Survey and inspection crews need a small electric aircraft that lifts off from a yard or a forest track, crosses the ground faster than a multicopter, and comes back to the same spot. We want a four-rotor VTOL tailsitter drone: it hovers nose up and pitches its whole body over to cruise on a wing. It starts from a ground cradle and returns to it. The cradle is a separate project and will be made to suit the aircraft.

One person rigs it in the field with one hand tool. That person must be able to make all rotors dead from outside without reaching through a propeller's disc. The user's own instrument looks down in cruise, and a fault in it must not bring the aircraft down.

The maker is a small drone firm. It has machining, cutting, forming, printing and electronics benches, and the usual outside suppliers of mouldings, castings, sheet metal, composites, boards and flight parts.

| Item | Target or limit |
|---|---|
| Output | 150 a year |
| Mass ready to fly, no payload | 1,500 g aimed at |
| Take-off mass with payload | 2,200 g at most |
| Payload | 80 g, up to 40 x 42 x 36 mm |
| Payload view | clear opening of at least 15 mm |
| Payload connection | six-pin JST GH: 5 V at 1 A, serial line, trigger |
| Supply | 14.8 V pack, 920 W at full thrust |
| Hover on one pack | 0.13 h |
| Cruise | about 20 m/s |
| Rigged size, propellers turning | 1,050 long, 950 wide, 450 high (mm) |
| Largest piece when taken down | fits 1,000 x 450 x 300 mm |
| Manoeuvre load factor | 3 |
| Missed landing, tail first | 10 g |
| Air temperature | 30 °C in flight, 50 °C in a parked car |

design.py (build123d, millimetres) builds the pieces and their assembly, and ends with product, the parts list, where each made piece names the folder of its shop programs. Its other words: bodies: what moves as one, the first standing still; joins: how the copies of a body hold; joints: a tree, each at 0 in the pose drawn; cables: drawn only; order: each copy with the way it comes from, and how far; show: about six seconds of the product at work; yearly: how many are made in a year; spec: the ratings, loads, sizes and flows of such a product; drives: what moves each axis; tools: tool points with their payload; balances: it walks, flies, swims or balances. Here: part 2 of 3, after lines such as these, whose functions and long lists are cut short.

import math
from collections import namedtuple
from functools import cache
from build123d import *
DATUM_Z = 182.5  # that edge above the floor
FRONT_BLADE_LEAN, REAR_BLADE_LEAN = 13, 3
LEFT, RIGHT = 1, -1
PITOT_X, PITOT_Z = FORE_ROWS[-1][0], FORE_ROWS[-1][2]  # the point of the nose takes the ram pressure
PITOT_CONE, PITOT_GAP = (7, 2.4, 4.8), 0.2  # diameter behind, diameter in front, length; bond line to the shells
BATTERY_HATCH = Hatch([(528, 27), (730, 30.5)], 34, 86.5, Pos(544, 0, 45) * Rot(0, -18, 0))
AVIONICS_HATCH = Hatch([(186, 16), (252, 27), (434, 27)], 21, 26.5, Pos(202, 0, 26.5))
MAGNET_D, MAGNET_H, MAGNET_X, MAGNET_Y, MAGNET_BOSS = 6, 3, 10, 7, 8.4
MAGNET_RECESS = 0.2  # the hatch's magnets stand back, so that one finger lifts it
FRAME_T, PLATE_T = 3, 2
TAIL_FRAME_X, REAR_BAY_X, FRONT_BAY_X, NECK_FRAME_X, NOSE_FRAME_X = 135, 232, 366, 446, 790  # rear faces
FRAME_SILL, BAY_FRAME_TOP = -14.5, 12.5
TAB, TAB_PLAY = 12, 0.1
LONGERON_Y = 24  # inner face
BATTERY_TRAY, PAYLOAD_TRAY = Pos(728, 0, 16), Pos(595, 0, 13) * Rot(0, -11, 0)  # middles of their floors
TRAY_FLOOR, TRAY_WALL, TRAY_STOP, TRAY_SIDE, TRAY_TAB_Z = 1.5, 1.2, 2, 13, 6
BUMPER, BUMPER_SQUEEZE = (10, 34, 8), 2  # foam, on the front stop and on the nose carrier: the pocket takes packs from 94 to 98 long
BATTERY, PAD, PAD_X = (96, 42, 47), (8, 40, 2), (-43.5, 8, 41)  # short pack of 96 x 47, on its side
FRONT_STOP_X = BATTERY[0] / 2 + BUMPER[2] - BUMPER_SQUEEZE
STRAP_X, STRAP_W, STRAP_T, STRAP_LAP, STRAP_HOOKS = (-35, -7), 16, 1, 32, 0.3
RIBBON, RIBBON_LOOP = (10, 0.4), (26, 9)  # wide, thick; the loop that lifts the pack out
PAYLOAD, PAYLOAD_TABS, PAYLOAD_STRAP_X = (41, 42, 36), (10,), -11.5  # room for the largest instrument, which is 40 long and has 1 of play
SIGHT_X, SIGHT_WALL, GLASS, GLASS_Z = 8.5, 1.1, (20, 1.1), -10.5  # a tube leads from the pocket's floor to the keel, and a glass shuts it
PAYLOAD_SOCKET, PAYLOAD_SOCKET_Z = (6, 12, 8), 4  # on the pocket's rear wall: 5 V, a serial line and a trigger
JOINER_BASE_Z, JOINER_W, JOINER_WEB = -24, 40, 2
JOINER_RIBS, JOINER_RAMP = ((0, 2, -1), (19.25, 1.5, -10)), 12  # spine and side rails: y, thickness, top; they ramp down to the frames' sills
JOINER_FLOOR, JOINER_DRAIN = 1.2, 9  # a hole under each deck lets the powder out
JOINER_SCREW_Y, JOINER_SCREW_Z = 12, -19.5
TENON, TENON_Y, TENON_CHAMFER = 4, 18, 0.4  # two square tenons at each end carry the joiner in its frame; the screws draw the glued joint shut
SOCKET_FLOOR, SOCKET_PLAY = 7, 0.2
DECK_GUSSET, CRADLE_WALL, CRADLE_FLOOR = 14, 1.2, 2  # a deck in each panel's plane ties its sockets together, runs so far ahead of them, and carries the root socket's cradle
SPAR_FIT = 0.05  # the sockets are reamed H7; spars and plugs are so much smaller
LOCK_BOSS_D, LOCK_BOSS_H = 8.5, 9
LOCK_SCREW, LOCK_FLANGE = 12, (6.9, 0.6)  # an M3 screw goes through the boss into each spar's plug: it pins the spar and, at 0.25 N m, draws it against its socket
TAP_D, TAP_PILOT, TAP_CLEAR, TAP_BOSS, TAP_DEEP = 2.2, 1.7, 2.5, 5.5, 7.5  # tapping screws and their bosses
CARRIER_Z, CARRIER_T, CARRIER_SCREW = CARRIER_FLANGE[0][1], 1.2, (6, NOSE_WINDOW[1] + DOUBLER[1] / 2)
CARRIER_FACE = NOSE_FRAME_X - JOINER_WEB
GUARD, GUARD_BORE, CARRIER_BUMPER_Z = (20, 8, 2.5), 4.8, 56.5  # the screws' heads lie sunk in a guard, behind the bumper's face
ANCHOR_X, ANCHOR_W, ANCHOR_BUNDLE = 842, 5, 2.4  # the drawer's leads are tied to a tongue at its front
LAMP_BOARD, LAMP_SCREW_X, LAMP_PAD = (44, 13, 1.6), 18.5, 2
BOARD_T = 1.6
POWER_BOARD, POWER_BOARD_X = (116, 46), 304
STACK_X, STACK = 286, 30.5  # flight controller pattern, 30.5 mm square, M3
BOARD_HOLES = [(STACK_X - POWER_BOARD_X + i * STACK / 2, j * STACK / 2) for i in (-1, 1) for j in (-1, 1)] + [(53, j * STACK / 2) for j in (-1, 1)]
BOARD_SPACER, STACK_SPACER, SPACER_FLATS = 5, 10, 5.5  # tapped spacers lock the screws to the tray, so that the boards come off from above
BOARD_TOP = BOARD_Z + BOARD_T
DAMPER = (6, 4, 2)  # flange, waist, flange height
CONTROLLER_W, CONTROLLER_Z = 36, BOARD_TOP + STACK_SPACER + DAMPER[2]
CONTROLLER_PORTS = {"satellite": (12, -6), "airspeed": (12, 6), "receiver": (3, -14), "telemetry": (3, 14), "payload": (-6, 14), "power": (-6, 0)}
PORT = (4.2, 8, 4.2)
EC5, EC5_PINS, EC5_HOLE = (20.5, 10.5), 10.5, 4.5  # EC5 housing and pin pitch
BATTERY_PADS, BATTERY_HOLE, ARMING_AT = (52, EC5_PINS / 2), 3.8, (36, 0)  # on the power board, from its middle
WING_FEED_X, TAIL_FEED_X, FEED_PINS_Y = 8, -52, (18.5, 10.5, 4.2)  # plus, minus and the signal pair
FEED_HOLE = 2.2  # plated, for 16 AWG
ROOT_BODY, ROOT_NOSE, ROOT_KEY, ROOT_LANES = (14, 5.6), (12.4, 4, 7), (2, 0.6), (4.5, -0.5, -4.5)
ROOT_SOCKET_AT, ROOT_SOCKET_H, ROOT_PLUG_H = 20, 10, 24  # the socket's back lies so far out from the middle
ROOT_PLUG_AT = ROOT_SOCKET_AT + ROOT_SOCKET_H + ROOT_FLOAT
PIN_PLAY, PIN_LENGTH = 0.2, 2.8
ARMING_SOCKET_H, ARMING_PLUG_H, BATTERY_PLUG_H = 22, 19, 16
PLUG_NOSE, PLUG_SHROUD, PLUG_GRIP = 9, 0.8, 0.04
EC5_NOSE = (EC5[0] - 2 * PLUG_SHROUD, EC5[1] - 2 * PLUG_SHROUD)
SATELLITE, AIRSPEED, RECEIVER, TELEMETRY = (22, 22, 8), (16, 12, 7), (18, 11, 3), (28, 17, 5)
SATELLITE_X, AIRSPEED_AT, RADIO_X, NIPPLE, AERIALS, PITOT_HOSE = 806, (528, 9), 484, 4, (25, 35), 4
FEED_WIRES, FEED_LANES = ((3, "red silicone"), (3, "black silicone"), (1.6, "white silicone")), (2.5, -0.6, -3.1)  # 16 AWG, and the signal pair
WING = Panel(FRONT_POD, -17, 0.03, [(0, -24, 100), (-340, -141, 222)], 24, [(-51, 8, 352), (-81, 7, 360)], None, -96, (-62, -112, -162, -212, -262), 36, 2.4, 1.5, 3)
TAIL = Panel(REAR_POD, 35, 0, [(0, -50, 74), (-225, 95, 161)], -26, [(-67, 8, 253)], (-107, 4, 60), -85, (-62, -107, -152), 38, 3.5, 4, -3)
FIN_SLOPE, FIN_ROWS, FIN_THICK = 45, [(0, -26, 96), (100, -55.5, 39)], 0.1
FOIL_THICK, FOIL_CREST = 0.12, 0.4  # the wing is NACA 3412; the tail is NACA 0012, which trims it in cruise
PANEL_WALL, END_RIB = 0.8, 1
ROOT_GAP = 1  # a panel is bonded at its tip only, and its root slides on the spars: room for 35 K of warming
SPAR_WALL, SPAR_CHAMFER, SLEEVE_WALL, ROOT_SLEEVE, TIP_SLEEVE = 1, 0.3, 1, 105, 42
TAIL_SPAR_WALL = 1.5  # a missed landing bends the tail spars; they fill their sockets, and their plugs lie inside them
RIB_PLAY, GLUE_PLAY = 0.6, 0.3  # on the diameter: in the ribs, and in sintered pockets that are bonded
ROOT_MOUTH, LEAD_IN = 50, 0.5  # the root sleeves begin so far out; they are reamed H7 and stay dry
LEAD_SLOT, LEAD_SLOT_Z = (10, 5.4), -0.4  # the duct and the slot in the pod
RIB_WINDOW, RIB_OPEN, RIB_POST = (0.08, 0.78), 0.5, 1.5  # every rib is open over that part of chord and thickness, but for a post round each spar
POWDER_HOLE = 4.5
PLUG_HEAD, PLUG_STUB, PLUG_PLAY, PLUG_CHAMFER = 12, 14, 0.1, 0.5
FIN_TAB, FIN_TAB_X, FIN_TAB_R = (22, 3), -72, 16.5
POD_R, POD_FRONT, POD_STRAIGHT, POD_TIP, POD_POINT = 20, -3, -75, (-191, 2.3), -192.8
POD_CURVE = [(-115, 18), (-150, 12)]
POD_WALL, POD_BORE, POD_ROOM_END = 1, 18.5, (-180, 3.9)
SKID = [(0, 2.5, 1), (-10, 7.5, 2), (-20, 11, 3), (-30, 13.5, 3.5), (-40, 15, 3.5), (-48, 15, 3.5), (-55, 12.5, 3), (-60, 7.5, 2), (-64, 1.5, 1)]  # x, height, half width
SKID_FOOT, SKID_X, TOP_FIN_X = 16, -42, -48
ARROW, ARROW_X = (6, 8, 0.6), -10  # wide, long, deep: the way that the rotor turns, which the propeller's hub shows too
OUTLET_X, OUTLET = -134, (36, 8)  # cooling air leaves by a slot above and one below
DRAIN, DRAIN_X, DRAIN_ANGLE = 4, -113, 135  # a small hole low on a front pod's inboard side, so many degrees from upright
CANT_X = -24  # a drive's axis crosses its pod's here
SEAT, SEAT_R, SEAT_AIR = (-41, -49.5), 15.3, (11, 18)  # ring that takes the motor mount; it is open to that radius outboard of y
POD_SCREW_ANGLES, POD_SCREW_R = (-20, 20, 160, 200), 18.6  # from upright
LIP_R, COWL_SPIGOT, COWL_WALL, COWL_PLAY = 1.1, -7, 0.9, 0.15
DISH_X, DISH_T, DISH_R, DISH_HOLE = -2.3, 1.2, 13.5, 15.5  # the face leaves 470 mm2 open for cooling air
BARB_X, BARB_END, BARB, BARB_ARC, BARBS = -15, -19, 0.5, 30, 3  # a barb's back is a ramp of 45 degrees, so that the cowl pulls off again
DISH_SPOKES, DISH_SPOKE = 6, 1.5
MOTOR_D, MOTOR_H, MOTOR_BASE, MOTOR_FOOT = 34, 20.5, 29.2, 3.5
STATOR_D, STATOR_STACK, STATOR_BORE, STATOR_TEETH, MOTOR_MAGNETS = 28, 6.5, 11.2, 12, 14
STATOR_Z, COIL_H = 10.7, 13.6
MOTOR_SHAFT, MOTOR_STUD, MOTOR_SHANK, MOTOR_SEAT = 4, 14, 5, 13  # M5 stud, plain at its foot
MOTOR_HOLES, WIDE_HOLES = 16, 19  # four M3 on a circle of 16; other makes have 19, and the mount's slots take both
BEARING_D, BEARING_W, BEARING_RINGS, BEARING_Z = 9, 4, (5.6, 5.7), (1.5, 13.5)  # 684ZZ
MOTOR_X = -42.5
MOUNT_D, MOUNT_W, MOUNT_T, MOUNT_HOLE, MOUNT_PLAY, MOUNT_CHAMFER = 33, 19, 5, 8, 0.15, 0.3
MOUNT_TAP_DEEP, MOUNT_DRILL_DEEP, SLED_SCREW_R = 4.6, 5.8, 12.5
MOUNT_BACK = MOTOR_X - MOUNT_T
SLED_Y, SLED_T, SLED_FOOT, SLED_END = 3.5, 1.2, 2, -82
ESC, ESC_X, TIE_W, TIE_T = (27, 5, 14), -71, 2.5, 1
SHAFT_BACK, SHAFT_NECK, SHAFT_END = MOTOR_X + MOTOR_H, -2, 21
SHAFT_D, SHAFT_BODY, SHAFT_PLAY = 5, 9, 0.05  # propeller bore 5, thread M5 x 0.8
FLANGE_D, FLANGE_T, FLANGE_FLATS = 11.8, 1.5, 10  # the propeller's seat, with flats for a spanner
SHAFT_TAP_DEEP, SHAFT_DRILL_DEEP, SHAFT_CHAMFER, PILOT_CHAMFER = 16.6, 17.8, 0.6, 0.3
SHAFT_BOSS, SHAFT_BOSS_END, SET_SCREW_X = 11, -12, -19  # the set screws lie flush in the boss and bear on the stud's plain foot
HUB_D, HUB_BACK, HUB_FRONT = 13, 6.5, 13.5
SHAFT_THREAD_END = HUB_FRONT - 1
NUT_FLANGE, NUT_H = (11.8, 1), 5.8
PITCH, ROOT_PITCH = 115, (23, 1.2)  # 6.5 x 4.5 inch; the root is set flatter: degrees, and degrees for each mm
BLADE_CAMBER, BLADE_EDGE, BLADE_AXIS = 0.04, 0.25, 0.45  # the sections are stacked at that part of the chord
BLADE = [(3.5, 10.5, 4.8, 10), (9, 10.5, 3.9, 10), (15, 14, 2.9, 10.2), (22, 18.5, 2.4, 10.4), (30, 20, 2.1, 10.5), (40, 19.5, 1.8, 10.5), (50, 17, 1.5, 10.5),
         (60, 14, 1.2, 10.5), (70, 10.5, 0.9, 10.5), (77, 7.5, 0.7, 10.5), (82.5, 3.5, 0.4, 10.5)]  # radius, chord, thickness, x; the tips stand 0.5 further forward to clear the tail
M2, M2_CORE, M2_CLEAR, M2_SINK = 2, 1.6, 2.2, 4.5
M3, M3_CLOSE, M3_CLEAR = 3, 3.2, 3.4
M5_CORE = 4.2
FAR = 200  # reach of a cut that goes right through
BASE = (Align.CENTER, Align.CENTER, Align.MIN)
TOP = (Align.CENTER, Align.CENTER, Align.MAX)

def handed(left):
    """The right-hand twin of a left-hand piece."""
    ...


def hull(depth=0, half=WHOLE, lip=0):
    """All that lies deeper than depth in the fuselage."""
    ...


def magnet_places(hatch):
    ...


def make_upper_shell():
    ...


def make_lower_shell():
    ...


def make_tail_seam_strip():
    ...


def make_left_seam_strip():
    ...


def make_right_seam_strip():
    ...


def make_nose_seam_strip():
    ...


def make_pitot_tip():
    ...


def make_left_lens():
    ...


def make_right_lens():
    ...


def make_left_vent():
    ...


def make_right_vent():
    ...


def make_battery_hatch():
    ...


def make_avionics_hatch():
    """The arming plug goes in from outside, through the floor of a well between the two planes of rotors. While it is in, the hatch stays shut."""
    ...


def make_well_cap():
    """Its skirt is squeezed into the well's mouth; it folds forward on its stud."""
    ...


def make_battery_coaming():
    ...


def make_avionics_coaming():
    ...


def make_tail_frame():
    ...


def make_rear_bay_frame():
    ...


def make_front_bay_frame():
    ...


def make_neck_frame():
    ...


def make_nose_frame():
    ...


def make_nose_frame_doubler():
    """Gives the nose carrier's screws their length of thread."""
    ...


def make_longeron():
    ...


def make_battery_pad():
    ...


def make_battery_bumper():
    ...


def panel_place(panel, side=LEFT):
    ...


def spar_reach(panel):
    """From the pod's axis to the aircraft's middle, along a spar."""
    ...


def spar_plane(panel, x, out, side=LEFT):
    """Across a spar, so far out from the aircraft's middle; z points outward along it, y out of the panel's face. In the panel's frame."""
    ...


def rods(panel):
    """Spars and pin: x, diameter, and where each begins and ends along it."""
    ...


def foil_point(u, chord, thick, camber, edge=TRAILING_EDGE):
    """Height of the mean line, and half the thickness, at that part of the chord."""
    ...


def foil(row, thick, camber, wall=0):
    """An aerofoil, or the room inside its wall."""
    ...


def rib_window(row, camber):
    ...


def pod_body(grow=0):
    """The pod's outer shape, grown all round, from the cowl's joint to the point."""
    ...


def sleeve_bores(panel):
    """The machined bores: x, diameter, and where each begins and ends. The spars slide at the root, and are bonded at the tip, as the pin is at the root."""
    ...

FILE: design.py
def panel_shell(panel):
    """A hollow, ribbed panel between the fuselage and the pod, with sleeves for its spars. Two webs make a smooth duct for the leads, and carry the root plug's pocket.
    All ribs and both ends are open, so that the powder is blown straight through; fuselage and pod cover the ends."""
    to_panel, reach = panel_place(panel).inverse(), spar_reach(panel)
    inside = [foil(row, FOIL_THICK, panel.camber, PANEL_WALL) for row in panel.rows]
    plug_floor, pocket = spar_plane(panel, panel.lead_x, ROOT_PLUG_AT + ROOT_PLUG_H + SLEEVE_WALL), [size + GLUE_PLAY for size in ROOT_BODY]
    with BuildPart() as sleeves:  # from the root to the first rib, each on a web between the skins
        for x, d, _, _ in rods(panel):
            with Locations(spar_plane(panel, x, 0)):
                Cylinder((d + SOCKET_PLAY) / 2 + SLEEVE_WALL, ROOT_SLEEVE, align=BASE)
                Box(PANEL_WALL, FAR, ROOT_SLEEVE, align=BASE)
        split(bisect_by=Plane.XZ.offset(-panel.ribs[-1]))
    with BuildPart() as windows:
        loft([rib_window(row, panel.camber) for row in panel.rows], ruled=True)
        for x, d, _, end in rods(panel):
            with Locations(spar_plane(panel, x, 0)):
                Box(d + 2 * RIB_POST, FAR, reach if end > ROOT_SLEEVE else ROOT_SLEEVE + RIB_POST, align=BASE, mode=Mode.SUBTRACT)
    with BuildPart() as room:
        loft(inside, ruled=True)
        add(to_panel * hull(-ROOT_GAP - END_RIB), mode=Mode.SUBTRACT)
        add(pod_body(END_RIB), mode=Mode.SUBTRACT)
        with Locations(*[(0, y, 0) for y in panel.ribs]):
            Box(4 * FAR, PANEL_WALL, FAR, mode=Mode.SUBTRACT)
        add(windows.part)
        add(sleeves.part, mode=Mode.SUBTRACT)
        for x, d, _ in panel.spars:
            with Locations(spar_plane(panel, x, reach - TIP_SLEEVE)):
                Box(d + SOCKET_PLAY + 2 * SLEEVE_WALL, FAR, TIP_SLEEVE, align=BASE, mode=Mode.SUBTRACT)
        with Locations(spar_plane(panel, panel.lead_x, 0)):
            Box(LEAD_SLOT[0] + 2 * PANEL_WALL, FAR, reach + POD_R, align=BASE, mode=Mode.SUBTRACT)
        with Locations(plug_floor):
            Box(pocket[0] + 2 * SLEEVE_WALL, pocket[1] + 2 * SLEEVE_WALL, ROOT_MOUTH, align=TOP, mode=Mode.SUBTRACT)
    with BuildPart() as duct:
        loft(inside, ruled=True)
        with Locations(spar_plane(panel, panel.lead_x, 0)):
            Box(LEAD_SLOT[0], FAR, reach + POD_R, align=BASE, mode=Mode.INTERSECT)
        with Locations(plug_floor):
            Box(pocket[0] + 2 * SLEEVE_WALL, pocket[1] + 2 * SLEEVE_WALL, ROOT_MOUTH, align=TOP, mode=Mode.SUBTRACT)
    with BuildPart() as bores:
        for x, d, _, _ in rods(panel):
            with Locations(spar_plane(panel, x, 0)):
                Cylinder((d + RIB_PLAY) / 2, ROOT_MOUTH - LEAD_IN, align=BASE)
            with Locations(spar_plane(panel, x, ROOT_MOUTH)):
                Cone((d + RIB_PLAY) / 2, (d - SPAR_FIT) / 2, LEAD_IN, align=TOP)
        for x, d, _ in panel.spars:
            with Locations(spar_plane(panel, x, reach - TIP_SLEEVE)):
                Cylinder((d + RIB_PLAY) / 2, reach - TIP_SLEEVE - ROOT_SLEEVE, align=TOP)
                Cone((d + SOCKET_PLAY) / 2 + LEAD_IN, d / 2, LEAD_IN, align=BASE)
        for x, d, start, end in sleeve_bores(panel):
            with Locations(spar_plane(panel, x, start - LEAD_IN)):
                Cylinder(d / 2, end - start + 2 * LEAD_IN, align=BASE)
    with BuildPart() as shell:
        loft([foil(row, FOIL_THICK, panel.camber) for row in panel.rows], ruled=True)
        add(to_panel * hull(-ROOT_GAP), mode=Mode.SUBTRACT)
        add(pod_body(TAB_PLAY / 2), mode=Mode.SUBTRACT)
        add(room.part, mode=Mode.SUBTRACT)
        add(duct.part, mode=Mode.SUBTRACT)
        add(bores.part, mode=Mode.SUBTRACT)
        with Locations(plug_floor):
            Box(LEAD_SLOT[0], FEED_WIRES[0][0] + 1, ROOT_MOUTH, align=TOP, mode=Mode.SUBTRACT)
        with Locations(plug_floor.offset(-SLEEVE_WALL)):
            Box(*pocket, ROOT_MOUTH, align=TOP, mode=Mode.SUBTRACT)
    return shell.part


@cache
def make_left_wing():
    return panel_shell(WING)


def make_right_wing():
    return handed(make_left_wing())


@cache
def make_left_tail():
    return panel_shell(TAIL)


def make_right_tail():
    return handed(make_left_tail())


@cache
def make_left_fin():
    span = FIN_ROWS[1][0]
    with BuildPart() as room:
        loft([foil(row, FIN_THICK, WING.camber, PANEL_WALL) for row in FIN_ROWS], ruled=True)
        add(pod_body(END_RIB), mode=Mode.SUBTRACT)
        with Locations((0, span, 0)):
            Box(2 * FAR, span / 4, FAR, mode=Mode.SUBTRACT)
    with BuildPart() as fin:
        loft([foil(row, FIN_THICK, WING.camber) for row in FIN_ROWS], ruled=True)
        add(pod_body(TAB_PLAY / 2), mode=Mode.SUBTRACT)
        add(room.part, mode=Mode.SUBTRACT)
        with Locations((FIN_TAB_X, FIN_TAB_R, 0)):
            Box(FIN_TAB[0], POD_R + END_RIB / 2 - FIN_TAB_R, FIN_TAB[1], align=(Align.CENTER, Align.MIN, Align.CENTER))
        chamfer(fin.edges().filter_by_position(Axis.Y, FIN_TAB_R - 0.01, FIN_TAB_R + 0.01).filter_by(GeomType.LINE), 0.5)
        with Locations(Plane.XZ * Pos(FIN_TAB_X + FIN_TAB[0] - POWDER_HOLE, 0), Plane.XZ * Pos(FIN_TAB_X - FIN_TAB[0] + POWDER_HOLE + 2, -0.3)):
            Cylinder(POWDER_HOLE / 2, POD_R + 2 * END_RIB, align=TOP, mode=Mode.SUBTRACT)
    return fin.part


def make_right_fin():
    return handed(make_left_fin())


def spar_tube(d, length, wall=SPAR_WALL):
    with BuildPart() as tube:
        with BuildSketch():
            Circle((d - SPAR_FIT) / 2)
            Circle(d / 2 - wall, mode=Mode.SUBTRACT)
        extrude(amount=length)
        chamfer(tube.edges().filter_by(GeomType.CIRCLE).group_by(SortBy.RADIUS)[-1], SPAR_CHAMFER)
    return tube.part


def make_main_spar():
    return spar_tube(*WING.spars[0][1:])


def make_rear_spar():
    return spar_tube(*WING.spars[1][1:])


def make_tail_spar():
    """Drilled across for the lock screw, which meets the plug inside."""
    with BuildPart() as spar:
        add(spar_tube(*TAIL.spars[0][1:], TAIL_SPAR_WALL))
        with Locations(Plane.XZ * Pos(0, PLUG_HEAD / 2)):
            Cylinder(M3_CLEAR / 2, FAR, mode=Mode.SUBTRACT)
    return spar.part


def make_tail_pin():
    with BuildPart() as pin:
        Cylinder((TAIL.pin[1] - SPAR_FIT) / 2, TAIL.pin[2], align=BASE)
        chamfer(pin.edges().filter_by(GeomType.CIRCLE), SPAR_CHAMFER)
    return pin.part


def spar_plug(d):
    """Bonded into a spar's root, and tapped across for the lock screw."""
    with BuildPart() as plug:
        Cylinder((d - SPAR_FIT) / 2, PLUG_HEAD, align=BASE)
        with Locations((0, 0, PLUG_HEAD)):
            Cylinder((d - PLUG_PLAY) / 2 - SPAR_WALL, PLUG_STUB, align=BASE)
        ends = plug.edges().filter_by(GeomType.CIRCLE).group_by(Axis.Z)
        chamfer(ends[0] + ends[-1], PLUG_CHAMFER)
        with Locations(Plane.XZ * Pos(0, PLUG_HEAD / 2)):
            Cylinder(M3 / 2, FAR, mode=Mode.SUBTRACT)
    return plug.part


def make_large_spar_plug():
    return spar_plug(WING.spars[0][1])


def make_small_spar_plug():
    return spar_plug(WING.spars[1][1])


def make_tail_spar_plug():
    """Bonded inside the spar, flush with its root end."""
    with BuildPart() as plug:
        Cylinder((TAIL.spars[0][1] - PLUG_PLAY) / 2 - TAIL_SPAR_WALL, PLUG_HEAD, align=BASE)
        chamfer(plug.edges().filter_by(GeomType.CIRCLE), SPAR_CHAMFER)
        with Locations(Plane.XZ * Pos(0, PLUG_HEAD / 2)):
            Cylinder(M3 / 2, FAR, mode=Mode.SUBTRACT)
    return plug.part


def joiner(panel, start, end):
    """Sockets for both panels' spars and cradles for their root sockets, in two decks on webs over a ribbed base that is tenoned, bonded and screwed between two frames."""
    place, (wide, high) = panel_place(panel), [size + GLUE_PLAY for size in ROOT_BODY]
    fore, aft, mouth = panel.spars[0][0], min(panel.lead_x, rods(panel)[-1][0]), ROOT_SOCKET_AT + ROOT_SOCKET_H
    deck = [(fore + DECK_GUSSET, 0), (fore + panel.socket_wall, panel.socket - 1), (fore, panel.socket - 1), (aft, mouth), (aft, ROOT_SOCKET_AT), (rods(panel)[-1][0], 0)]
    cradle = Plane(place * spar_plane(panel, panel.lead_x, mouth).location * Pos(0, -high / 2))
    with BuildPart() as block:
        with Locations(((start + end) / 2, 0, JOINER_BASE_Z)):
            Box(end - start, JOINER_W, JOINER_FLOOR, align=BASE)
        for y, thick, top in JOINER_RIBS:
            with BuildSketch(Plane.XZ.offset(-y)):
                Polygon((start, JOINER_BASE_Z), (end, JOINER_BASE_Z), (end, FRAME_SILL), (end - JOINER_RAMP, top), (start + JOINER_RAMP, top), (start, FRAME_SILL), align=None)
            extrude(amount=thick / 2, both=True)
        for x, way in ((start, 1), (end, -1)):
            with Locations((x + way * JOINER_WEB / 2, 0, JOINER_BASE_Z)):
                Box(JOINER_WEB, JOINER_W, FRAME_SILL - JOINER_BASE_Z, align=BASE)
            with Locations(Plane((x, JOINER_SCREW_Y, JOINER_SCREW_Z), z_dir=(way, 0, 0))):
                Cylinder(TAP_BOSS / 2, TAP_DEEP + 1, align=BASE)
                Cylinder(TAP_PILOT / 2, TAP_DEEP, align=BASE, mode=Mode.SUBTRACT)
            with Locations(Plane((x, TENON_Y, JOINER_SCREW_Z), x_dir=(0, 1, 0), z_dir=(-way, 0, 0))):
                Box(TENON, TENON, FRAME_T, align=BASE)
            chamfer(block.faces().sort_by(Axis.X)[0 if way > 0 else -1].edges(), TENON_CHAMFER)
        for x, d, _, _ in rods(panel):
            foot = Plane(place * spar_plane(panel, x, -d).location)
            with Locations(foot):
                Cylinder(d / 2 + panel.socket_wall, panel.socket + d, align=BASE)
            a, b = foot.origin, foot.offset(panel.socket + d - 4).origin
            c = a + (b - a) * ((JOINER_W / 2 - 2 - a.Y) / (b.Y - a.Y))
            with BuildSketch(web := Plane(a, x_dir=(b.X - a.X, b.Y - a.Y, 0), z_dir=(b - a).cross(Vector(0, 0, 1)))):
                corners = (a, Vector(a.X, a.Y, JOINER_BASE_Z + 1), Vector(c.X, c.Y, JOINER_BASE_Z + 1), b)
                Polygon(*[tuple(web.to_local_coords(p))[:2] for p in corners], align=None)
            extrude(amount=JOINER_WEB / 2, both=True)
        with BuildSketch(Plane(place)):
            Polygon(*[tuple(spar_plane(panel, x, out).origin)[:2] for x, out in deck], align=None)
        extrude(amount=panel.deck / 2, both=True)
        with Locations(cradle * Pos(0, -CRADLE_FLOOR)):
            Box(wide + 2 * CRADLE_WALL, high + CRADLE_FLOOR, ROOT_SOCKET_H + CRADLE_WALL, align=(Align.CENTER, Align.MIN, Align.MAX))
        with Locations(cradle * Pos(0, 0, -ROOT_SOCKET_H)):
            Box(wide, FAR, FAR, align=(Align.CENTER, Align.MIN, Align.MIN), mode=Mode.SUBTRACT)
        between = (place * spar_plane(panel, (fore + rods(panel)[-1][0]) / 2, JOINER_W / 4).location).position
        with Locations((between.X, between.Y, JOINER_BASE_Z)):
            Cylinder(JOINER_DRAIN / 2, JOINER_FLOOR, align=BASE, mode=Mode.SUBTRACT)
        for x, d, _ in panel.spars:
            with Locations(place * lock_place(panel, x)):
                Cylinder(LOCK_BOSS_D / 2, LOCK_BOSS_H, align=TOP)
                Cylinder(M3_CLEAR / 2, LOCK_BOSS_H, align=TOP, mode=Mode.SUBTRACT)
        for x, d, _, _ in rods(panel):
            with Locations(place * spar_plane(panel, x, SOCKET_FLOOR).location):
                Cylinder(d / 2, FAR, align=BASE, mode=Mode.SUBTRACT)
            with Locations(place * spar_plane(panel, x, panel.socket).location):
                Cone(d / 2 - 0.2, d / 2 + 0.8, 1, align=TOP, mode=Mode.SUBTRACT)
        with Locations(((start + end) / 2, 0, 0)):
            Box(FAR, FAR, FAR, align=(Align.CENTER, Align.MAX, Align.CENTER), mode=Mode.SUBTRACT)
        mirror(about=Plane.XZ)
    return block.part


def lock_place(panel, x, side=LEFT):
    """The top of the boss for a spar's lock screw, in the panel's frame."""
    return Pos(spar_plane(panel, x, SOCKET_FLOOR + PLUG_HEAD / 2, side).origin) * Pos(0, 0, LOCK_BOSS_H)


def make_wing_joiner():
    return joiner(WING, FRONT_BAY_X + FRAME_T, NECK_FRAME_X)


def make_tail_joiner():
    return joiner(TAIL, TAIL_FRAME_X + FRAME_T, REAR_BAY_X)


# ================================================================ pods
def canted(panel, side=LEFT):
    """A drive's frame in its pod's: tipped about the panel's span."""
    span = Pos(CANT_X, 0, 0) * Rot(side * panel.slope, 0, 0)
    return span * Rot(0, -panel.cant, 0) * span.inverse()


def pod_screw_places(drive):
    return [drive * Rot(angle, 0, 0) * Pos(MOTOR_X - MOUNT_T / 2, 0, POD_SCREW_R) for angle in POD_SCREW_ANGLES]


def mount_outline(play=0):
    with BuildSketch() as sketch:
        Circle(MOUNT_D / 2 + play)
        Rectangle(MOUNT_W + 2 * play, FAR, mode=Mode.INTERSECT)
    return sketch.sketch


def low_fin(rows, start, way, wall=0):
    with BuildPart() as fin:
        for x, high, wide in rows:
            with BuildSketch(Plane.YZ.offset(start + x)):
                with Locations((0, way * SKID_FOOT)):
                    Ellipse(wide - wall, high - wall)
        loft()
    return fin.part


def pod_shell(panel, skid_x, skid_way, hand, fin):
    """A left pod: its hollow low fin, the canted seat of the motor mount, and sockets for the panel's spars and the tall fin."""
    turn, fin_turn, inner, drive = Rot(panel.slope, 0, 0), Rot(FIN_SLOPE, 0, 0), POD_R - POD_WALL, canted(panel)
    (seat_front, seat_back), mount_back = SEAT, Plane(drive * Plane.YZ.offset(MOUNT_BACK).location)
    with BuildPart() as airways:
        with Locations(Plane.YZ.offset(MOUNT_BACK)):
            Cylinder(SEAT_AIR[1], POD_R)
        with Locations(mount_back):
            Box(2 * SEAT_AIR[0], FAR, FAR, mode=Mode.SUBTRACT)
    with BuildPart() as room:
        with BuildSketch():
            with BuildLine():
                groove, core = POD_BORE + BARB + COWL_PLAY, SEAT_R - 2
                Polyline(POD_ROOM_END, (POD_ROOM_END[0], 0), (POD_FRONT, 0), (POD_FRONT, POD_BORE + 0.4), (POD_FRONT - 0.6, POD_BORE),
                         (BARB_X - TAB_PLAY, POD_BORE), (BARB_X - TAB_PLAY - BARB - COWL_PLAY, groove), (BARB_END - 0.5, groove), (BARB_END - 1, inner),
                         (seat_front + 1, inner), (seat_front, core), (seat_back, core), (seat_back - 3, inner), (POD_STRAIGHT, inner))
                Spline(*[(x, r - POD_WALL) for x, r in ((POD_STRAIGHT, POD_R), *POD_CURVE)], POD_ROOM_END, tangents=[(-1, 0), (-1, -0.24)])
            make_face()
        revolve(axis=Axis.X)
        with Locations(mount_back):
            Cylinder(SEAT_R, POD_R)
        extrude(mount_back * mount_outline(MOUNT_PLAY), amount=2 * MOUNT_T, dir=mount_back.z_dir)
        add(airways.part)
        for x, d, _, end in rods(panel)[: len(panel.spars)]:
            with Locations(turn * spar_plane(panel, x, end + END_RIB).location):
                Cylinder((d + GLUE_PLAY) / 2 + POD_WALL, 2 * POD_R, align=TOP, mode=Mode.SUBTRACT)
        if fin:
            with Locations(fin_turn * Pos(FIN_TAB_X, FIN_TAB_R - END_RIB, 0)):
                Box(FIN_TAB[0] + 2 * END_RIB, POD_R, FIN_TAB[1] + 2 * END_RIB, align=(Align.CENTER, Align.MIN, Align.CENTER), mode=Mode.SUBTRACT)
    with BuildPart() as pod:
        add(low_fin(SKID, skid_x, skid_way))
        add(pod_body())
        add(room.part, mode=Mode.SUBTRACT)
        add(low_fin(SKID[2:-2], skid_x, skid_way, POD_WALL), mode=Mode.SUBTRACT)
        with BuildSketch(Plane.XY.offset(skid_way * (POD_R - ARROW[2]))):
            point = hand * skid_way * ARROW[1] / 2
            Polygon((ARROW_X - ARROW[0] / 2, -point), (ARROW_X + ARROW[0] / 2, -point), (ARROW_X, point), align=None)
        extrude(amount=POD_WALL, dir=(0, 0, skid_way), mode=Mode.SUBTRACT)
        for x, d, _, end in rods(panel)[: len(panel.spars)]:
            with Locations(turn * spar_plane(panel, x, end + SOCKET_PLAY).location):
                Cylinder((d + GLUE_PLAY) / 2, 2 * POD_R, align=TOP, mode=Mode.SUBTRACT)
        with BuildSketch(Plane(turn * spar_plane(panel, panel.lead_x, spar_reach(panel) - POD_R / 2).location)):
            with Locations((0, LEAD_SLOT_Z)):
                SlotOverall(*LEAD_SLOT)
        extrude(amount=-POD_R, mode=Mode.SUBTRACT)
        if fin:
            with Locations(fin_turn * Pos(FIN_TAB_X, FIN_TAB_R - TAB_PLAY, 0)):
                Box(FIN_TAB[0] + SOCKET_PLAY, POD_R, FIN_TAB[1] + SOCKET_PLAY, align=(Align.CENTER, Align.MIN, Align.CENTER), mode=Mode.SUBTRACT)
            with Locations(Rot(DRAIN_ANGLE, 0, 0) * Pos(DRAIN_X, 0, 0)):
                Cylinder(DRAIN / 2, POD_R, align=BASE, mode=Mode.SUBTRACT)
        with BuildSketch():
            with Locations((OUTLET_X, 0)):
                SlotOverall(*OUTLET)
        extrude(amount=POD_R, both=True, mode=Mode.SUBTRACT)
        with Locations(*pod_screw_places(drive)):
            Cylinder(M2_CLEAR / 2, POD_SCREW_R - SEAT_R, align=TOP, mode=Mode.SUBTRACT)
            Cone(M2 / 2, M2_SINK / 2, (M2_SINK - M2) / 2, align=TOP, mode=Mode.SUBTRACT)
            Cylinder(M2_SINK / 2, MOUNT_T, align=BASE, mode=Mode.SUBTRACT)
    return pod.part


@cache
def make_front_left_pod():
    return pod_shell(WING, SKID_X, -1, LEFT, True)


def make_front_right_pod():
    return handed(make_front_left_pod())


@cache
def make_rear_left_pod():
    return pod_shell(TAIL, TOP_FIN_X, 1, RIGHT, False)


def make_rear_right_pod():
    return handed(make_rear_left_pod())


def make_cowl():
    """The pod's lip and sunken face. Air enters between them; three barbed arms snap into the pod."""
    outer = POD_BORE - COWL_PLAY
    inner, crest = outer - COWL_WALL, BARB_X - BARB - COWL_PLAY
    with BuildPart() as cowl:
        with BuildSketch() as ring:
            Polygon((0, inner), (0, POD_R), (POD_FRONT, POD_R), (POD_FRONT, outer), (COWL_SPIGOT, outer), (COWL_SPIGOT, inner), align=None)
            fillet(ring.vertices().group_by(Axis.X)[-1], LIP_R)
            with Locations((DISH_X, DISH_HOLE / 2)):
                Rectangle(DISH_T, DISH_R - DISH_HOLE / 2, align=(Align.MAX, Align.MIN))
        revolve(axis=Axis.X)
        with BuildSketch(Plane.YZ.offset(DISH_X - DISH_T)):
            with PolarLocations((DISH_R + inner) / 2, DISH_SPOKES, 180 / DISH_SPOKES):
                Rectangle(inner - DISH_R + 1, DISH_SPOKE)
        extrude(amount=DISH_T)
        for k in range(BARBS):
            with BuildSketch(Plane.XY.rotated((90 - BARB_ARC / 2 + 360 / BARBS * k, 0, 0))):
                Polygon((COWL_SPIGOT, inner), (COWL_SPIGOT, outer), (BARB_X, outer), (crest, POD_BORE + BARB), (crest - 0.6, POD_BORE + BARB), (BARB_END, outer - 0.1), (BARB_END, inner), align=None)
            revolve(axis=Axis.X, revolution_arc=BARB_ARC)
    return cowl.part


def motor_screw_spots(circle=MOTOR_HOLES):
    return [(circle / 2 * math.cos(a), circle / 2 * math.sin(a)) for a in (math.radians(45 + 90 * k) for k in range(4))]


def rim_hole_places():
    return [Rot(0, 0, angle) * Pos(0, MOUNT_D / 2, MOUNT_T / 2) * Rot(-90, 0, 0) for angle in POD_SCREW_ANGLES]


def make_motor_mount():
    """z runs forward from its back; the flats clock it in the pod and let air and leads past."""
    with BuildPart() as mount:
        extrude(mount_outline(), amount=MOUNT_T)
        chamfer(mount.faces().sort_by(Axis.Z)[0].edges(), MOUNT_CHAMFER)
        Cylinder(MOUNT_HOLE / 2, FAR, mode=Mode.SUBTRACT)
        with BuildSketch():
            with PolarLocations((MOTOR_HOLES + WIDE_HOLES) / 4, 4, 45):
                SlotCenterToCenter((WIDE_HOLES - MOTOR_HOLES) / 2, M3_CLEAR)
        extrude(amount=MOUNT_T, mode=Mode.SUBTRACT)
        with Locations((0, SLED_SCREW_R), (0, -SLED_SCREW_R)):
            Cylinder(M2 / 2, FAR, mode=Mode.SUBTRACT)
        with Locations(*rim_hole_places()):
            Cylinder(M2 / 2, MOUNT_TAP_DEEP, align=TOP, mode=Mode.SUBTRACT)
            Cylinder(M2_CORE / 2, MOUNT_DRILL_DEEP, align=TOP, mode=Mode.SUBTRACT)
    return mount.part


def make_controller_sled():
    """Screwed behind the motor mount; holds the speed controller in the cooling air, outboard of the spar sockets."""
    high, half, gap = SLED_SCREW_R + 2, ESC[2] / 2, MOTOR_HOLES / 2 + 2.5
    with BuildPart() as sled:
        with BuildSketch(Plane.XZ.offset(-SLED_Y)):
            Polygon((MOUNT_BACK, high), (MOUNT_BACK - 5, high), (ESC_X + ESC[0] / 2, half), (SLED_END, half),
                    (SLED_END, -half), (ESC_X + ESC[0] / 2, -half), (MOUNT_BACK - 5, -high), (MOUNT_BACK, -high), align=None)
            with Locations((MOUNT_BACK, 0)):
                RectangleRounded(7, 2 * gap, 1.5, mode=Mode.SUBTRACT)
        extrude(amount=SLED_T, dir=(0, 1, 0))
        with BuildSketch(Plane.YZ.offset(MOUNT_BACK)):
            for z in (SLED_SCREW_R, -SLED_SCREW_R):
                with Locations((0, z)):
                    Circle(2.5)
                    Rectangle(SLED_Y + SLED_T, 4, align=(Align.MIN, Align.CENTER))
                    Circle(M2_CLEAR / 2, mode=Mode.SUBTRACT)
        extrude(amount=-SLED_FOOT)
    return sled.part


def make_propeller_shaft():
    """A reamed mouth centres it on the plain foot of the motor's stud, the thread draws its face onto the bell, and two set screws lock it. z is the pod's x."""
    body, neck, crest, flange = SHAFT_BODY / 2, (SHAFT_D - SHAFT_PLAY) / 2, SHAFT_D / 2, HUB_BACK - FLANGE_T
    with BuildPart() as shaft:
        with BuildSketch(Plane.XZ):
            Polygon((0, SHAFT_BACK), (SHAFT_BOSS / 2, SHAFT_BACK), (SHAFT_BOSS / 2, SHAFT_BOSS_END), (body, SHAFT_BOSS_END), (body, SHAFT_NECK),
                    (neck, SHAFT_NECK), (neck, flange), (FLANGE_D / 2, flange), (FLANGE_D / 2, HUB_BACK), (neck, HUB_BACK), (neck, SHAFT_THREAD_END),
                    (crest, SHAFT_THREAD_END), (crest, SHAFT_END - SHAFT_CHAMFER), (crest - SHAFT_CHAMFER, SHAFT_END), (0, SHAFT_END), align=None)
        revolve(axis=Axis.Z)
        with Locations(*[(0, side * (FLANGE_FLATS + FLANGE_D) / 2, flange) for side in (1, -1)]):
            Box(FAR, FLANGE_D, FLANGE_T, align=BASE, mode=Mode.SUBTRACT)
        with Locations((0, 0, SHAFT_BACK)):
            Cylinder(SHAFT_D / 2, SHAFT_TAP_DEEP, align=BASE, mode=Mode.SUBTRACT)
            Cylinder(M5_CORE / 2, SHAFT_DRILL_DEEP, align=BASE, mode=Mode.SUBTRACT)
            Cone(crest + PILOT_CHAMFER, crest, PILOT_CHAMFER, align=BASE, mode=Mode.SUBTRACT)
        with Locations(Plane.XZ * Pos(0, SET_SCREW_X)):
            Cylinder(M3 / 2, FAR, mode=Mode.SUBTRACT)
    return shaft.part


# ================================================================ boards, bare
def make_power_board():
    with BuildPart() as board:
        with BuildSketch():
            RectangleRounded(*POWER_BOARD, 3)
            with Locations(*BOARD_HOLES):
                Circle(M3_CLOSE / 2, mode=Mode.SUBTRACT)
            with Locations(*[(BATTERY_PADS[0], side * BATTERY_PADS[1]) for side in SIDES]):
                Circle(BATTERY_HOLE / 2, mode=Mode.SUBTRACT)
            with Locations(ARMING_PLACE), GridLocations(EC5_PINS, 0, 2, 1):
                Circle(EC5_HOLE / 2, mode=Mode.SUBTRACT)
            with Locations(*PLUS_PINS, *MINUS_PINS):
                Circle(FEED_HOLE / 2, mode=Mode.SUBTRACT)
        extrude(amount=BOARD_T)
    return board.part


def make_lamp_board():
    with BuildPart() as board:
        with BuildSketch():
            RectangleRounded(*LAMP_BOARD[:2], 2)
            with Locations((LAMP_SCREW_X, 0), (-LAMP_SCREW_X, 0)):
                Circle(TAP_CLEAR / 2, mode=Mode.SUBTRACT)
        extrude(amount=LAMP_BOARD[2])
    return board.part


# ================================================================ bought pieces
def blade_section(row):
    """A cambered aerofoil with a round nose, set at the pitch of its radius. The blade points along z."""
    r, chord, thick, x = row
    angle = min(math.atan(PITCH / (2 * math.pi * r)), math.radians(ROOT_PITCH[0] + ROOT_PITCH[1] * r))
    along, ahead = Vector(math.sin(angle), -math.cos(angle)), Vector(math.cos(angle), math.sin(angle))
    points = []
    for k in range(-6, 7):
        u = (k / 6) ** 2
        mean, half = foil_point(u, chord, thick / chord, BLADE_CAMBER, BLADE_EDGE)
        points.append(Vector(x, 0) + along * (BLADE_AXIS - u) * chord + ahead * (mean + BLADE_CAMBER * chord / 4 + math.copysign(half, k)))
    with BuildSketch(Plane.XY.offset(r)) as sketch:
        with BuildLine():
            add(Edge.make_spline(points, parameters=list(range(len(points)))))
            Line(points[-1], points[0])
        make_face()
    return sketch.sketch

@cache
def make_right_propeller():
    """Turns clockwise, seen from behind. The blades narrow into the hub, where the maker marks the hand."""
    with BuildPart() as propeller:
        loft([blade_section(row) for row in BLADE])
        add(propeller.part.rotate(Axis.X, 180))
        with Locations(Plane.YZ.offset(HUB_BACK)):
            Cylinder(HUB_D / 2, HUB_FRONT - HUB_BACK, align=BASE)
            Cylinder(SHAFT_D / 2, FAR, mode=Mode.SUBTRACT)
    return propeller.part


def make_left_propeller():
    return handed(make_right_propeller())


def make_motor_base():
    with BuildPart() as base:
        with BuildSketch():
            Circle(MOTOR_BASE / 2)
            with PolarLocations(MOTOR_BASE / 2, 4):
                Circle(5, mode=Mode.SUBTRACT)
            with Locations(*motor_screw_spots()):
                Circle(M3 / 2, mode=Mode.SUBTRACT)
        extrude(amount=MOTOR_FOOT)
        Cylinder(STATOR_BORE / 2, BEARING_Z[1] + BEARING_W, align=BASE)
        Cylinder(BEARING_D / 2 - 0.5, FAR, mode=Mode.SUBTRACT)
        Cylinder(BEARING_D / 2, BEARING_Z[0] + BEARING_W, align=BASE, mode=Mode.SUBTRACT)
        with Locations((0, 0, BEARING_Z[1])):
            Cylinder(BEARING_D / 2, BEARING_W, align=BASE, mode=Mode.SUBTRACT)
    return base.part


def make_motor_stator():
    with BuildPart() as stator:
        with Locations((0, 0, STATOR_Z)):
            Cylinder(STATOR_D / 2, STATOR_STACK)
            Cylinder(STATOR_D / 2 - 1, COIL_H)
            Cylinder(STATOR_BORE / 2, FAR, mode=Mode.SUBTRACT)
            with PolarLocations(STATOR_D / 2, STATOR_TEETH, 180 / STATOR_TEETH):
                Box(STATOR_D / 2 - 1, 1.1, FAR, mode=Mode.SUBTRACT)
    return stator.part


def make_motor_bell():
    lid = BEARING_Z[1] + BEARING_W + 0.5
    with BuildPart() as bell:
        with Locations((0, 0, MOTOR_FOOT + 0.5)):
            Cylinder(MOTOR_D / 2, MOTOR_H - MOTOR_FOOT - 1.5, align=BASE)
            Cylinder(MOTOR_D / 2 - 1.2, lid - MOTOR_FOOT - 0.5, align=BASE, mode=Mode.SUBTRACT)
        with Locations((0, 0, STATOR_Z)), PolarLocations(STATOR_D / 2 + 0.3, MOTOR_MAGNETS):
            Box(1.8, 5, STATOR_STACK + 1, align=(Align.MIN, Align.CENTER, Align.CENTER))
        with BuildSketch(Plane.XY.offset(lid)):
            with PolarLocations((MOTOR_SEAT + STATOR_D) / 4 + 0.3, 6, 30):
                RectangleRounded(7, 6, 1)
        extrude(amount=MOTOR_H, mode=Mode.SUBTRACT)
        with Locations((0, 0, MOTOR_H)):
            Cylinder(MOTOR_SEAT / 2, MOTOR_H - lid, align=TOP)
            Cylinder(SHAFT_D / 2, MOTOR_STUD, align=BASE)
            Cylinder(MOTOR_SHAFT / 2, MOTOR_H - BEARING_Z[0], align=TOP)
        with Locations((0, 0, BEARING_Z[0])):
            Cylinder(BEARING_RINGS[0] / 2, 1.2, align=TOP)  # retaining screw
        chamfer(bell.edges().group_by(Axis.Z)[-1], 0.5)
    return bell.part


def ring(outer, inner, height):
    with BuildPart() as sleeve:
        Cylinder(outer / 2, height, align=BASE)
        Cylinder(inner / 2, height, align=BASE, mode=Mode.SUBTRACT)
    return sleeve.part


def make_bearing_outer_ring():
    return ring(BEARING_D, BEARING_RINGS[1], BEARING_W)


def make_bearing_inner_ring():
    return ring(BEARING_RINGS[0], MOTOR_SHAFT, BEARING_W)


def block(size, radius=1):
    """A housed unit that stands on z = 0."""
    with BuildPart() as unit:
        with BuildSketch():
            RectangleRounded(size[0], size[1], radius)
        extrude(amount=size[2])
    return unit.part


def make_speed_controller():
    with BuildPart() as controller:
        Box(*ESC)
        fillet(controller.edges().filter_by(Axis.X).group_by(Axis.Y)[-1], 1.5)
    return controller.part


def band(wide, high, width, thick, radius):
    """A strap drawn tight round a bundle; its axis is z."""
    with BuildPart() as strap:
        with BuildSketch():
            RectangleRounded(wide + 2 * thick, high + 2 * thick, radius)
            Rectangle(wide, high, mode=Mode.SUBTRACT)
        extrude(amount=width / 2, both=True)
    return strap.part


def cable_tie(wide, high):
    with BuildPart() as tie:
        add(band(wide, high, TIE_W, TIE_T, TIE_T))
        with Locations((wide / 2, 0, 0)):
            Box(3.6, 5, 4.7, align=(Align.MIN, Align.CENTER, Align.CENTER))
    return tie.part


def make_cable_tie():
    return cable_tie(SLED_T + ESC[1], ESC[2])


def make_lead_tie():
    return cable_tie(CARRIER_T + ANCHOR_BUNDLE, ANCHOR_W)


def make_battery():
    # The pack's short lead and its socket are drawn as a recess in its end
    with BuildPart() as battery:
        Box(*BATTERY, align=BASE)
        fillet(battery.edges(), 3)
        with Locations(Plane.YZ.offset(-BATTERY[0] / 2) * Pos(0, BATTERY[2] / 2)):
            Box(*EC5_NOSE, PLUG_NOSE, align=BASE, mode=Mode.SUBTRACT)
    return battery.part


def hook_and_loop(wide, high):
    """An open strap, drawn shut: one end laps the other on top, and the hooks stand between them."""
    top, end = high / 2 + STRAP_T, STRAP_LAP / 2
    with BuildPart() as strap:
        add(band(wide, high, STRAP_W, STRAP_T, STRAP_T))
        with Locations((STRAP_HOOKS / 2 - end, top, 0)):
            Box(STRAP_HOOKS, 2 * STRAP_T, STRAP_W, mode=Mode.SUBTRACT)
        with BuildSketch():
            under, over = top + STRAP_HOOKS, top + STRAP_HOOKS + STRAP_T
            Polygon((-end - 3 * STRAP_T, top), (-end, top), (-end, under), (end, under), (end, over), (-end - STRAP_T, over), align=None)
        extrude(amount=STRAP_W / 2, both=True)
    return strap.part


def make_battery_strap():
    return hook_and_loop(BATTERY[1], BATTERY[2] + PAD[2] + TRAY_FLOOR)


def make_payload_strap():
    """Drawn shut over the empty pocket."""
    return hook_and_loop(PAYLOAD[1], TRAY_FLOOR)


def make_lift_ribbon():
    (wide, thick), (loop_w, loop_h) = RIBBON, RIBBON_LOOP
    with BuildPart() as ribbon:
        add(band(*BATTERY[1:], wide, thick, thick))
        with Locations((0, (BATTERY[2] + loop_h) / 2 + thick)):
            add(band(loop_w, loop_h, wide, thick, thick))
    return ribbon.part


def root_nose(play=0):
    """The mating outline of an XT30(2+2), with its key."""
    with BuildSketch() as nose:
        RectangleRounded(ROOT_NOSE[0] + play, ROOT_NOSE[1] + play, 1)
        with Locations((0, ROOT_NOSE[1] / 2)):
            Rectangle(ROOT_KEY[0] - play, 2 * ROOT_KEY[1] - play, mode=Mode.SUBTRACT)
    return nose.sketch


def make_root_socket():
    """The live half, with sunken contacts; its leads leave upward."""
    with BuildPart() as socket:
        add(block((*ROOT_BODY, ROOT_SOCKET_H), 0.5))
        extrude(root_nose(), amount=ROOT_SOCKET_H + ROOT_NOSE[2], dir=(0, 0, 1))
        chamfer(socket.edges().group_by(Axis.Z)[-1], SPAR_CHAMFER)
    return socket.part


def make_root_plug():
    with BuildPart() as plug:
        add(block((*ROOT_BODY, ROOT_PLUG_H), 0.5))
        extrude(root_nose(-PLUG_GRIP), amount=ROOT_NOSE[2], dir=(0, 0, 1), mode=Mode.SUBTRACT)
    return plug.part


def make_payload_socket():
    with BuildPart() as socket:
        add(block(PAYLOAD_SOCKET, 0.5))
        with Locations((0, 0, PAYLOAD_SOCKET[2])):
            Box(PAYLOAD_SOCKET[0] / 2, PAYLOAD_SOCKET[1] - 3, PAYLOAD_SOCKET[2] / 2, align=TOP, mode=Mode.SUBTRACT)
    return socket.part


def make_payload_glass():
    with BuildPart() as glass:
        Cylinder(GLASS[0] / 2, GLASS[1], align=BASE)
    return glass.part


def make_battery_plug():
    with BuildPart() as plug:
        add(block((*EC5, BATTERY_PLUG_H)))
        Box(EC5_NOSE[0], EC5_NOSE[1] + PLUG_GRIP, PLUG_NOSE, align=TOP)
    return plug.part


def make_arming_socket():
    """It has the battery plug's gender."""
    with BuildPart() as socket:
        add(block((*EC5, ARMING_SOCKET_H - PLUG_NOSE)))
        Box(EC5_NOSE[0], EC5_NOSE[1] + PLUG_GRIP, ARMING_SOCKET_H, align=BASE)
        with GridLocations(EC5_PINS, 0, 2, 1):
            Cylinder((EC5_HOLE - PIN_PLAY) / 2, PIN_LENGTH, align=TOP)
    return socket.part


def make_arming_plug():
    """It has the pack's gender, so that it can't be put on the pack. Its eye takes a lanyard."""
    with BuildPart() as shunt:
        add(block((*EC5, ARMING_PLUG_H + PLUG_NOSE)))
        Box(*EC5_NOSE, PLUG_NOSE, align=BASE, mode=Mode.SUBTRACT)
        with BuildSketch(Plane.XZ):
            with Locations((0, ARMING_PLUG_H + PLUG_NOSE - 5.5)):
                SlotOverall(15, 6)
        extrude(amount=FAR, both=True, mode=Mode.SUBTRACT)
    return shunt.part


def make_flight_controller():
    with BuildPart() as controller:
        with BuildSketch():
            RectangleRounded(CONTROLLER_W + 1, CONTROLLER_W + 1, 3)
            with GridLocations(STACK, STACK, 2, 2):
                Circle(DAMPER[1] / 2, mode=Mode.SUBTRACT)
        extrude(amount=BOARD_T)
        for x, y in CONTROLLER_PORTS.values():
            with Locations((x, y, BOARD_T)):
                Box(*PORT, rotation=(0, 0, 90 * (abs(y) > abs(x))), align=BASE)
        with Locations((3, 0, BOARD_T)):
            Box(10, 10, 1.4, align=BASE)  # processor
        with Locations((-13, 6, BOARD_T), (-13, -6, BOARD_T)):
            Box(3, 3, 1, align=BASE)  # inertial sensor and barometer
    return controller.part


def make_damper():
    flange, waist, high = DAMPER
    with BuildPart() as damper:
        add(ring(waist, 3, 2 * high + BOARD_T))
        with Locations((0, 0, 0), (0, 0, high + BOARD_T)):
            add(ring(flange, 3, high))
    return damper.part


def make_satellite_receiver():
    with BuildPart() as receiver:
        add(block((*SATELLITE[:2], SATELLITE[2] / 2), 2))
        add(block((18, 18, SATELLITE[2]), 2))  # patch aerial
    return receiver.part


def make_airspeed_sensor():
    with BuildPart() as sensor:
        add(block(AIRSPEED))
        with Locations(Plane.YZ.offset(AIRSPEED[0] / 2) * Pos(0, AIRSPEED[2] / 2)):
            Cylinder(1.2, NIPPLE, align=BASE)
    return sensor.part


def radio(size, aerial):
    with BuildPart() as unit:
        add(block(size))
        with Locations(Plane.YZ.offset(size[0] / 2) * Pos(0, size[2] / 2)):
            Cylinder(size[2] / 2 - 0.5, aerial, align=BASE)
    return unit.part


def make_radio_receiver():
    return radio(RECEIVER, AERIALS[0])


def make_telemetry_radio():
    return radio(TELEMETRY, AERIALS[1])


def make_magnet():
    with BuildPart() as magnet:
        Cylinder(MAGNET_D / 2, MAGNET_H, align=BASE)
        chamfer(magnet.edges().filter_by(GeomType.CIRCLE), 0.15)
    return magnet.part


def tapped_spacer(length):
    with BuildPart() as spacer:
        with BuildSketch():
            RegularPolygon(SPACER_FLATS / 2, 6, major_radius=False)
            Circle(M3 / 2, mode=Mode.SUBTRACT)
        extrude(amount=length)
    return spacer.part


def make_board_spacer():
    return tapped_spacer(BOARD_SPACER)


def make_stack_spacer():
    return tapped_spacer(STACK_SPACER)


def screw(d, length, head, key):
    """head: its outline (radius, z), from the shank round to the top; key: the size of its socket."""
    with BuildPart() as piece:
        with BuildSketch(Plane.XZ):
            Polygon((0, -length), (0.38 * d, -length), (d / 2, 0.12 * d - length), *head, (0, head[-1][1]), align=None)
        revolve(axis=Axis.Z)
        with BuildSketch(Plane.XY.offset(head[-1][1])):
            RegularPolygon(key / 2, 6, major_radius=False)
        extrude(amount=-0.4 * d, mode=Mode.SUBTRACT)
    return piece.part


def make_button_screw(length):
    return screw(3, length, [(1.5, 0), (2.85, 0), (2.85, 0.25), (2.4, 0.9), (1.3, 1.65)], 2)


def make_lock_screw():
    flange, thick = LOCK_FLANGE
    return screw(M3, LOCK_SCREW, [(1.5, 0), (flange / 2, 0), (flange / 2, thick), (2.6, thick), (2.2, 1.15), (1.3, 1.65)], 2)


def make_sled_screw():
    return screw(2, 6, [(1, 0), (1.9, 0), (1.9, 1.8), (1.75, 2)], 1.5)


def make_pod_screw():
    return screw(2, 6, [(1, -1.24), (2.24, 0)], 1.3)


def make_set_screw():
    return screw(3, 3, [(1.5, 0)], 1.5)


def make_tapping_screw(length):
    return screw(TAP_D, length, [(TAP_D / 2, 0), (2.1, 0), (2.1, 1), (1.4, 1.8)], 1.5)


def lock_nut(d, flats, hexagon, height):
    with BuildPart() as nut:
        with BuildSketch():
            RegularPolygon(flats / 2, 6, major_radius=False)
        extrude(amount=hexagon)
        Cylinder(0.475 * flats, height, align=BASE)
        fillet(nut.edges().group_by(Axis.Z)[-1], 0.1 * flats)
        Cylinder(d / 2, FAR, mode=Mode.SUBTRACT)
    return nut.part


def make_stack_nut():
    return lock_nut(3, 5.5, 2.4, 4)


def make_propeller_nut():
    # The teeth under its flange are not drawn
    with BuildPart() as nut:
        add(lock_nut(SHAFT_D, 8, 4.3, NUT_H))
        add(ring(NUT_FLANGE[0], SHAFT_D, NUT_FLANGE[1]))
    return nut.part


# ================================================================ places
AIRCRAFT = Pos(0, 0, DATUM_Z)
FORWARD = Plane.YZ.location  # a piece's z along the aircraft's x
AFT = Rot(0, 0, 180) * FORWARD
SIDES = (LEFT, RIGHT)
Arm = namedtuple("Arm", "name panel side lean hand")
ARMS = [Arm("front right", WING, RIGHT, FRONT_BLADE_LEAN, RIGHT), Arm("front left", WING, LEFT, FRONT_BLADE_LEAN, LEFT),
        Arm("rear left", TAIL, LEFT, REAR_BLADE_LEAN, RIGHT), Arm("rear right", TAIL, RIGHT, REAR_BLADE_LEAN, LEFT)]
PODS = [AIRCRAFT * Pos(arm.panel.pod[0], arm.side * arm.panel.pod[1], arm.panel.pod[2]) for arm in ARMS]
PANELS = [AIRCRAFT * panel_place(arm.panel, arm.side) for arm in ARMS]
THRUST_LINES = [pod * canted(arm.panel, arm.side) for arm, pod in zip(ARMS, PODS)]
DRIVES = [line * Rot(0 if arm.side == LEFT else 180, 0, 0) for arm, line in zip(ARMS, THRUST_LINES)]  # y outboard
ROTORS = [line * Rot(-arm.side * arm.lean, 0, 0) for arm, line in zip(ARMS, THRUST_LINES)]
ON_MOTOR = Pos(MOTOR_X, 0, 0) * FORWARD
ON_SLED = Pos(ESC_X, SLED_Y + SLED_T + ESC[1] / 2, 0)
ON_BOARD = AIRCRAFT * Pos(POWER_BOARD_X, 0, BOARD_TOP)
PLUS_PINS, MINUS_PINS, SIGNAL_PINS = ([(WING_FEED_X if arm.panel is WING else TAIL_FEED_X, arm.side * y) for arm in ARMS] for y in FEED_PINS_Y)
ROOTS = [place * spar_plane(arm.panel, arm.panel.lead_x, 0, arm.side).location for arm, place in zip(ARMS, PANELS)]  # z outward along the lead duct
ARMING_PLACE = Pos(ARMING_AT) * Rot(0, 0, 90)
WELL_TOP = Pos(POWER_BOARD_X + ARMING_AT[0], 0, AVIONICS_HATCH.top_z)
ON_TRAY, ON_POCKET = AIRCRAFT * BATTERY_TRAY, AIRCRAFT * PAYLOAD_TRAY
ON_PAD = ON_TRAY * Pos(0, 0, PAD[2])
PAD_PLACES = [ON_TRAY * Pos(x, 0, 0) for x in PAD_X] + [ON_TRAY * Pos(-BATTERY[0] / 2 - PAD[2], 0, TRAY_SIDE - PAD[0] / 2) * Rot(0, 90, 0)]
BUMPER_PLACES = [place * Rot(0, -90, 0) for place in (ON_TRAY * Pos(FRONT_STOP_X, 0, TRAY_SIDE - BUMPER[0] / 2), AIRCRAFT * Pos(CARRIER_FACE, 0, CARRIER_BUMPER_Z))]
PAYLOAD_OUTLET = PAYLOAD_TRAY * Pos(-PAYLOAD[0] / 2 - TRAY_WALL - PAYLOAD_SOCKET[0] / 2, 0, PAYLOAD_SOCKET_Z)
BATTERY_SOCKET = ON_PAD * Pos(-BATTERY[0] / 2, 0, BATTERY[2] / 2) * AFT
FRAME_SCREWS = [(TAIL_FRAME_X, AFT), (REAR_BAY_X + FRAME_T, FORWARD), (FRONT_BAY_X, AFT), (NECK_FRAME_X + FRAME_T, FORWARD)]


def on_spar(k, index, out):
    """So far out along one of an arm's spars, or its pin."""
    arm = ARMS[k]
    return PANELS[k] * spar_plane(arm.panel, rods(arm.panel)[index][0], out, arm.side).location


LOCKS = [place * lock_place(arm.panel, x, arm.side) for arm, place in zip(ARMS, PANELS) for x, _, _ in arm.panel.spars]


def on_longeron(side, x=RADIO_X, z=0):
    return AIRCRAFT * Pos(x, side * LONGERON_Y, z) * Rot(side * 90, 0, 0)


if __name__ == "__main__":
    spar_start = SOCKET_FLOOR + PLUG_HEAD
    main_spar, rear_spar, tail_spar, tail_pin = make_main_spar(), make_rear_spar(), make_tail_spar(), make_tail_pin()
    large_plug, small_plug, tail_plug, lock_screw, bumper = make_large_spar_plug(), make_small_spar_plug(), make_tail_spar_plug(), make_lock_screw(), make_battery_bumper()
    cowl, mount, sled, shaft = make_cowl(), make_motor_mount(), make_controller_sled(), make_propeller_shaft()
    base, stator, bell, outer_ring, inner_ring = make_motor_base(), make_motor_stator(), make_motor_bell(), make_bearing_outer_ring(), make_bearing_inner_ring()
    controller, tie, root_socket, root_plug = make_speed_controller(), make_cable_tie(), make_root_socket(), make_root_plug()
    right_propeller, left_propeller, propeller_nut = make_right_propeller(), make_left_propeller(), make_propeller_nut()
    motor_screw, board_screw, stack_screw = make_button_screw(8), make_button_screw(14), make_button_screw(30)
    pod_screw, sled_screw, set_screw, frame_screw, lamp_screw = make_pod_screw(), make_sled_screw(), make_set_screw(), make_tapping_screw(9.5), make_tapping_screw(6.5)
    board_spacer, stack_spacer, damper, stack_nut = make_board_spacer(), make_stack_spacer(), make_damper(), make_stack_nut()
    longeron, lamp_board, magnet, strap, pad = make_longeron(), make_lamp_board(), make_magnet(), make_battery_strap(), make_battery_pad()
    assembly = Compound(children=[
        AIRCRAFT * make_lower_shell(),  # Lower shell-1
        AIRCRAFT * make_upper_shell(),  # Upper shell-1
        AIRCRAFT * make_tail_seam_strip(),  # Tail seam strip-1
        AIRCRAFT * make_left_seam_strip(),  # Left seam strip-1
        AIRCRAFT * make_right_seam_strip(),  # Right seam strip-1
        AIRCRAFT * make_nose_seam_strip(),  # Nose seam strip-1
        AIRCRAFT * Pos(PITOT_X + PITOT_GAP, 0, PITOT_Z) * FORWARD * make_pitot_tip(),  # Pitot tip-1
        AIRCRAFT * make_left_lens(),  # Left lens-1
        AIRCRAFT * make_right_lens(),  # Right lens-1
        AIRCRAFT * make_left_vent(),  # Left vent-1
        AIRCRAFT * make_right_vent(),  # Right vent-1
        AIRCRAFT * make_battery_coaming(),  # Battery coaming-1
        AIRCRAFT * make_avionics_coaming(),  # Avionics coaming-1
        AIRCRAFT * make_battery_hatch(),  # Battery hatch-1
        AIRCRAFT * make_avionics_hatch(),  # Avionics hatch-1
        AIRCRAFT * WELL_TOP * make_well_cap(),  # Well cap-1
        *[AIRCRAFT * Pos(x, y, z + drop) * magnet for hatch in (BATTERY_HATCH, AVIONICS_HATCH) for drop in (-MAGNET_H, MAGNET_RECESS) for x, y, z in magnet_places(hatch)],  # Magnet
        AIRCRAFT * Pos(TAIL_FRAME_X, 0, 0) * FORWARD * make_tail_frame(),  # Tail frame-1
        AIRCRAFT * Pos(REAR_BAY_X, 0, 0) * FORWARD * make_rear_bay_frame(),  # Rear bay frame-1
        AIRCRAFT * Pos(FRONT_BAY_X, 0, 0) * FORWARD * make_front_bay_frame(),  # Front bay frame-1
        AIRCRAFT * Pos(NECK_FRAME_X, 0, 0) * FORWARD * make_neck_frame(),  # Neck frame-1
        AIRCRAFT * Pos(NOSE_FRAME_X, 0, 0) * FORWARD * make_nose_frame(),  # Nose frame-1
        AIRCRAFT * Pos(NOSE_FRAME_X + FRAME_T, 0, CARRIER_SCREW[1]) * FORWARD * make_nose_frame_doubler(),  # Nose frame doubler-1
        *[AIRCRAFT * Pos(0, y, 0) * Rot(90, 0, 0) * longeron for y in (LONGERON_Y + PLATE_T, -LONGERON_Y)],  # Longeron
        AIRCRAFT * make_wing_joiner(),  # Wing joiner-1
        AIRCRAFT * make_tail_joiner(),  # Tail joiner-1
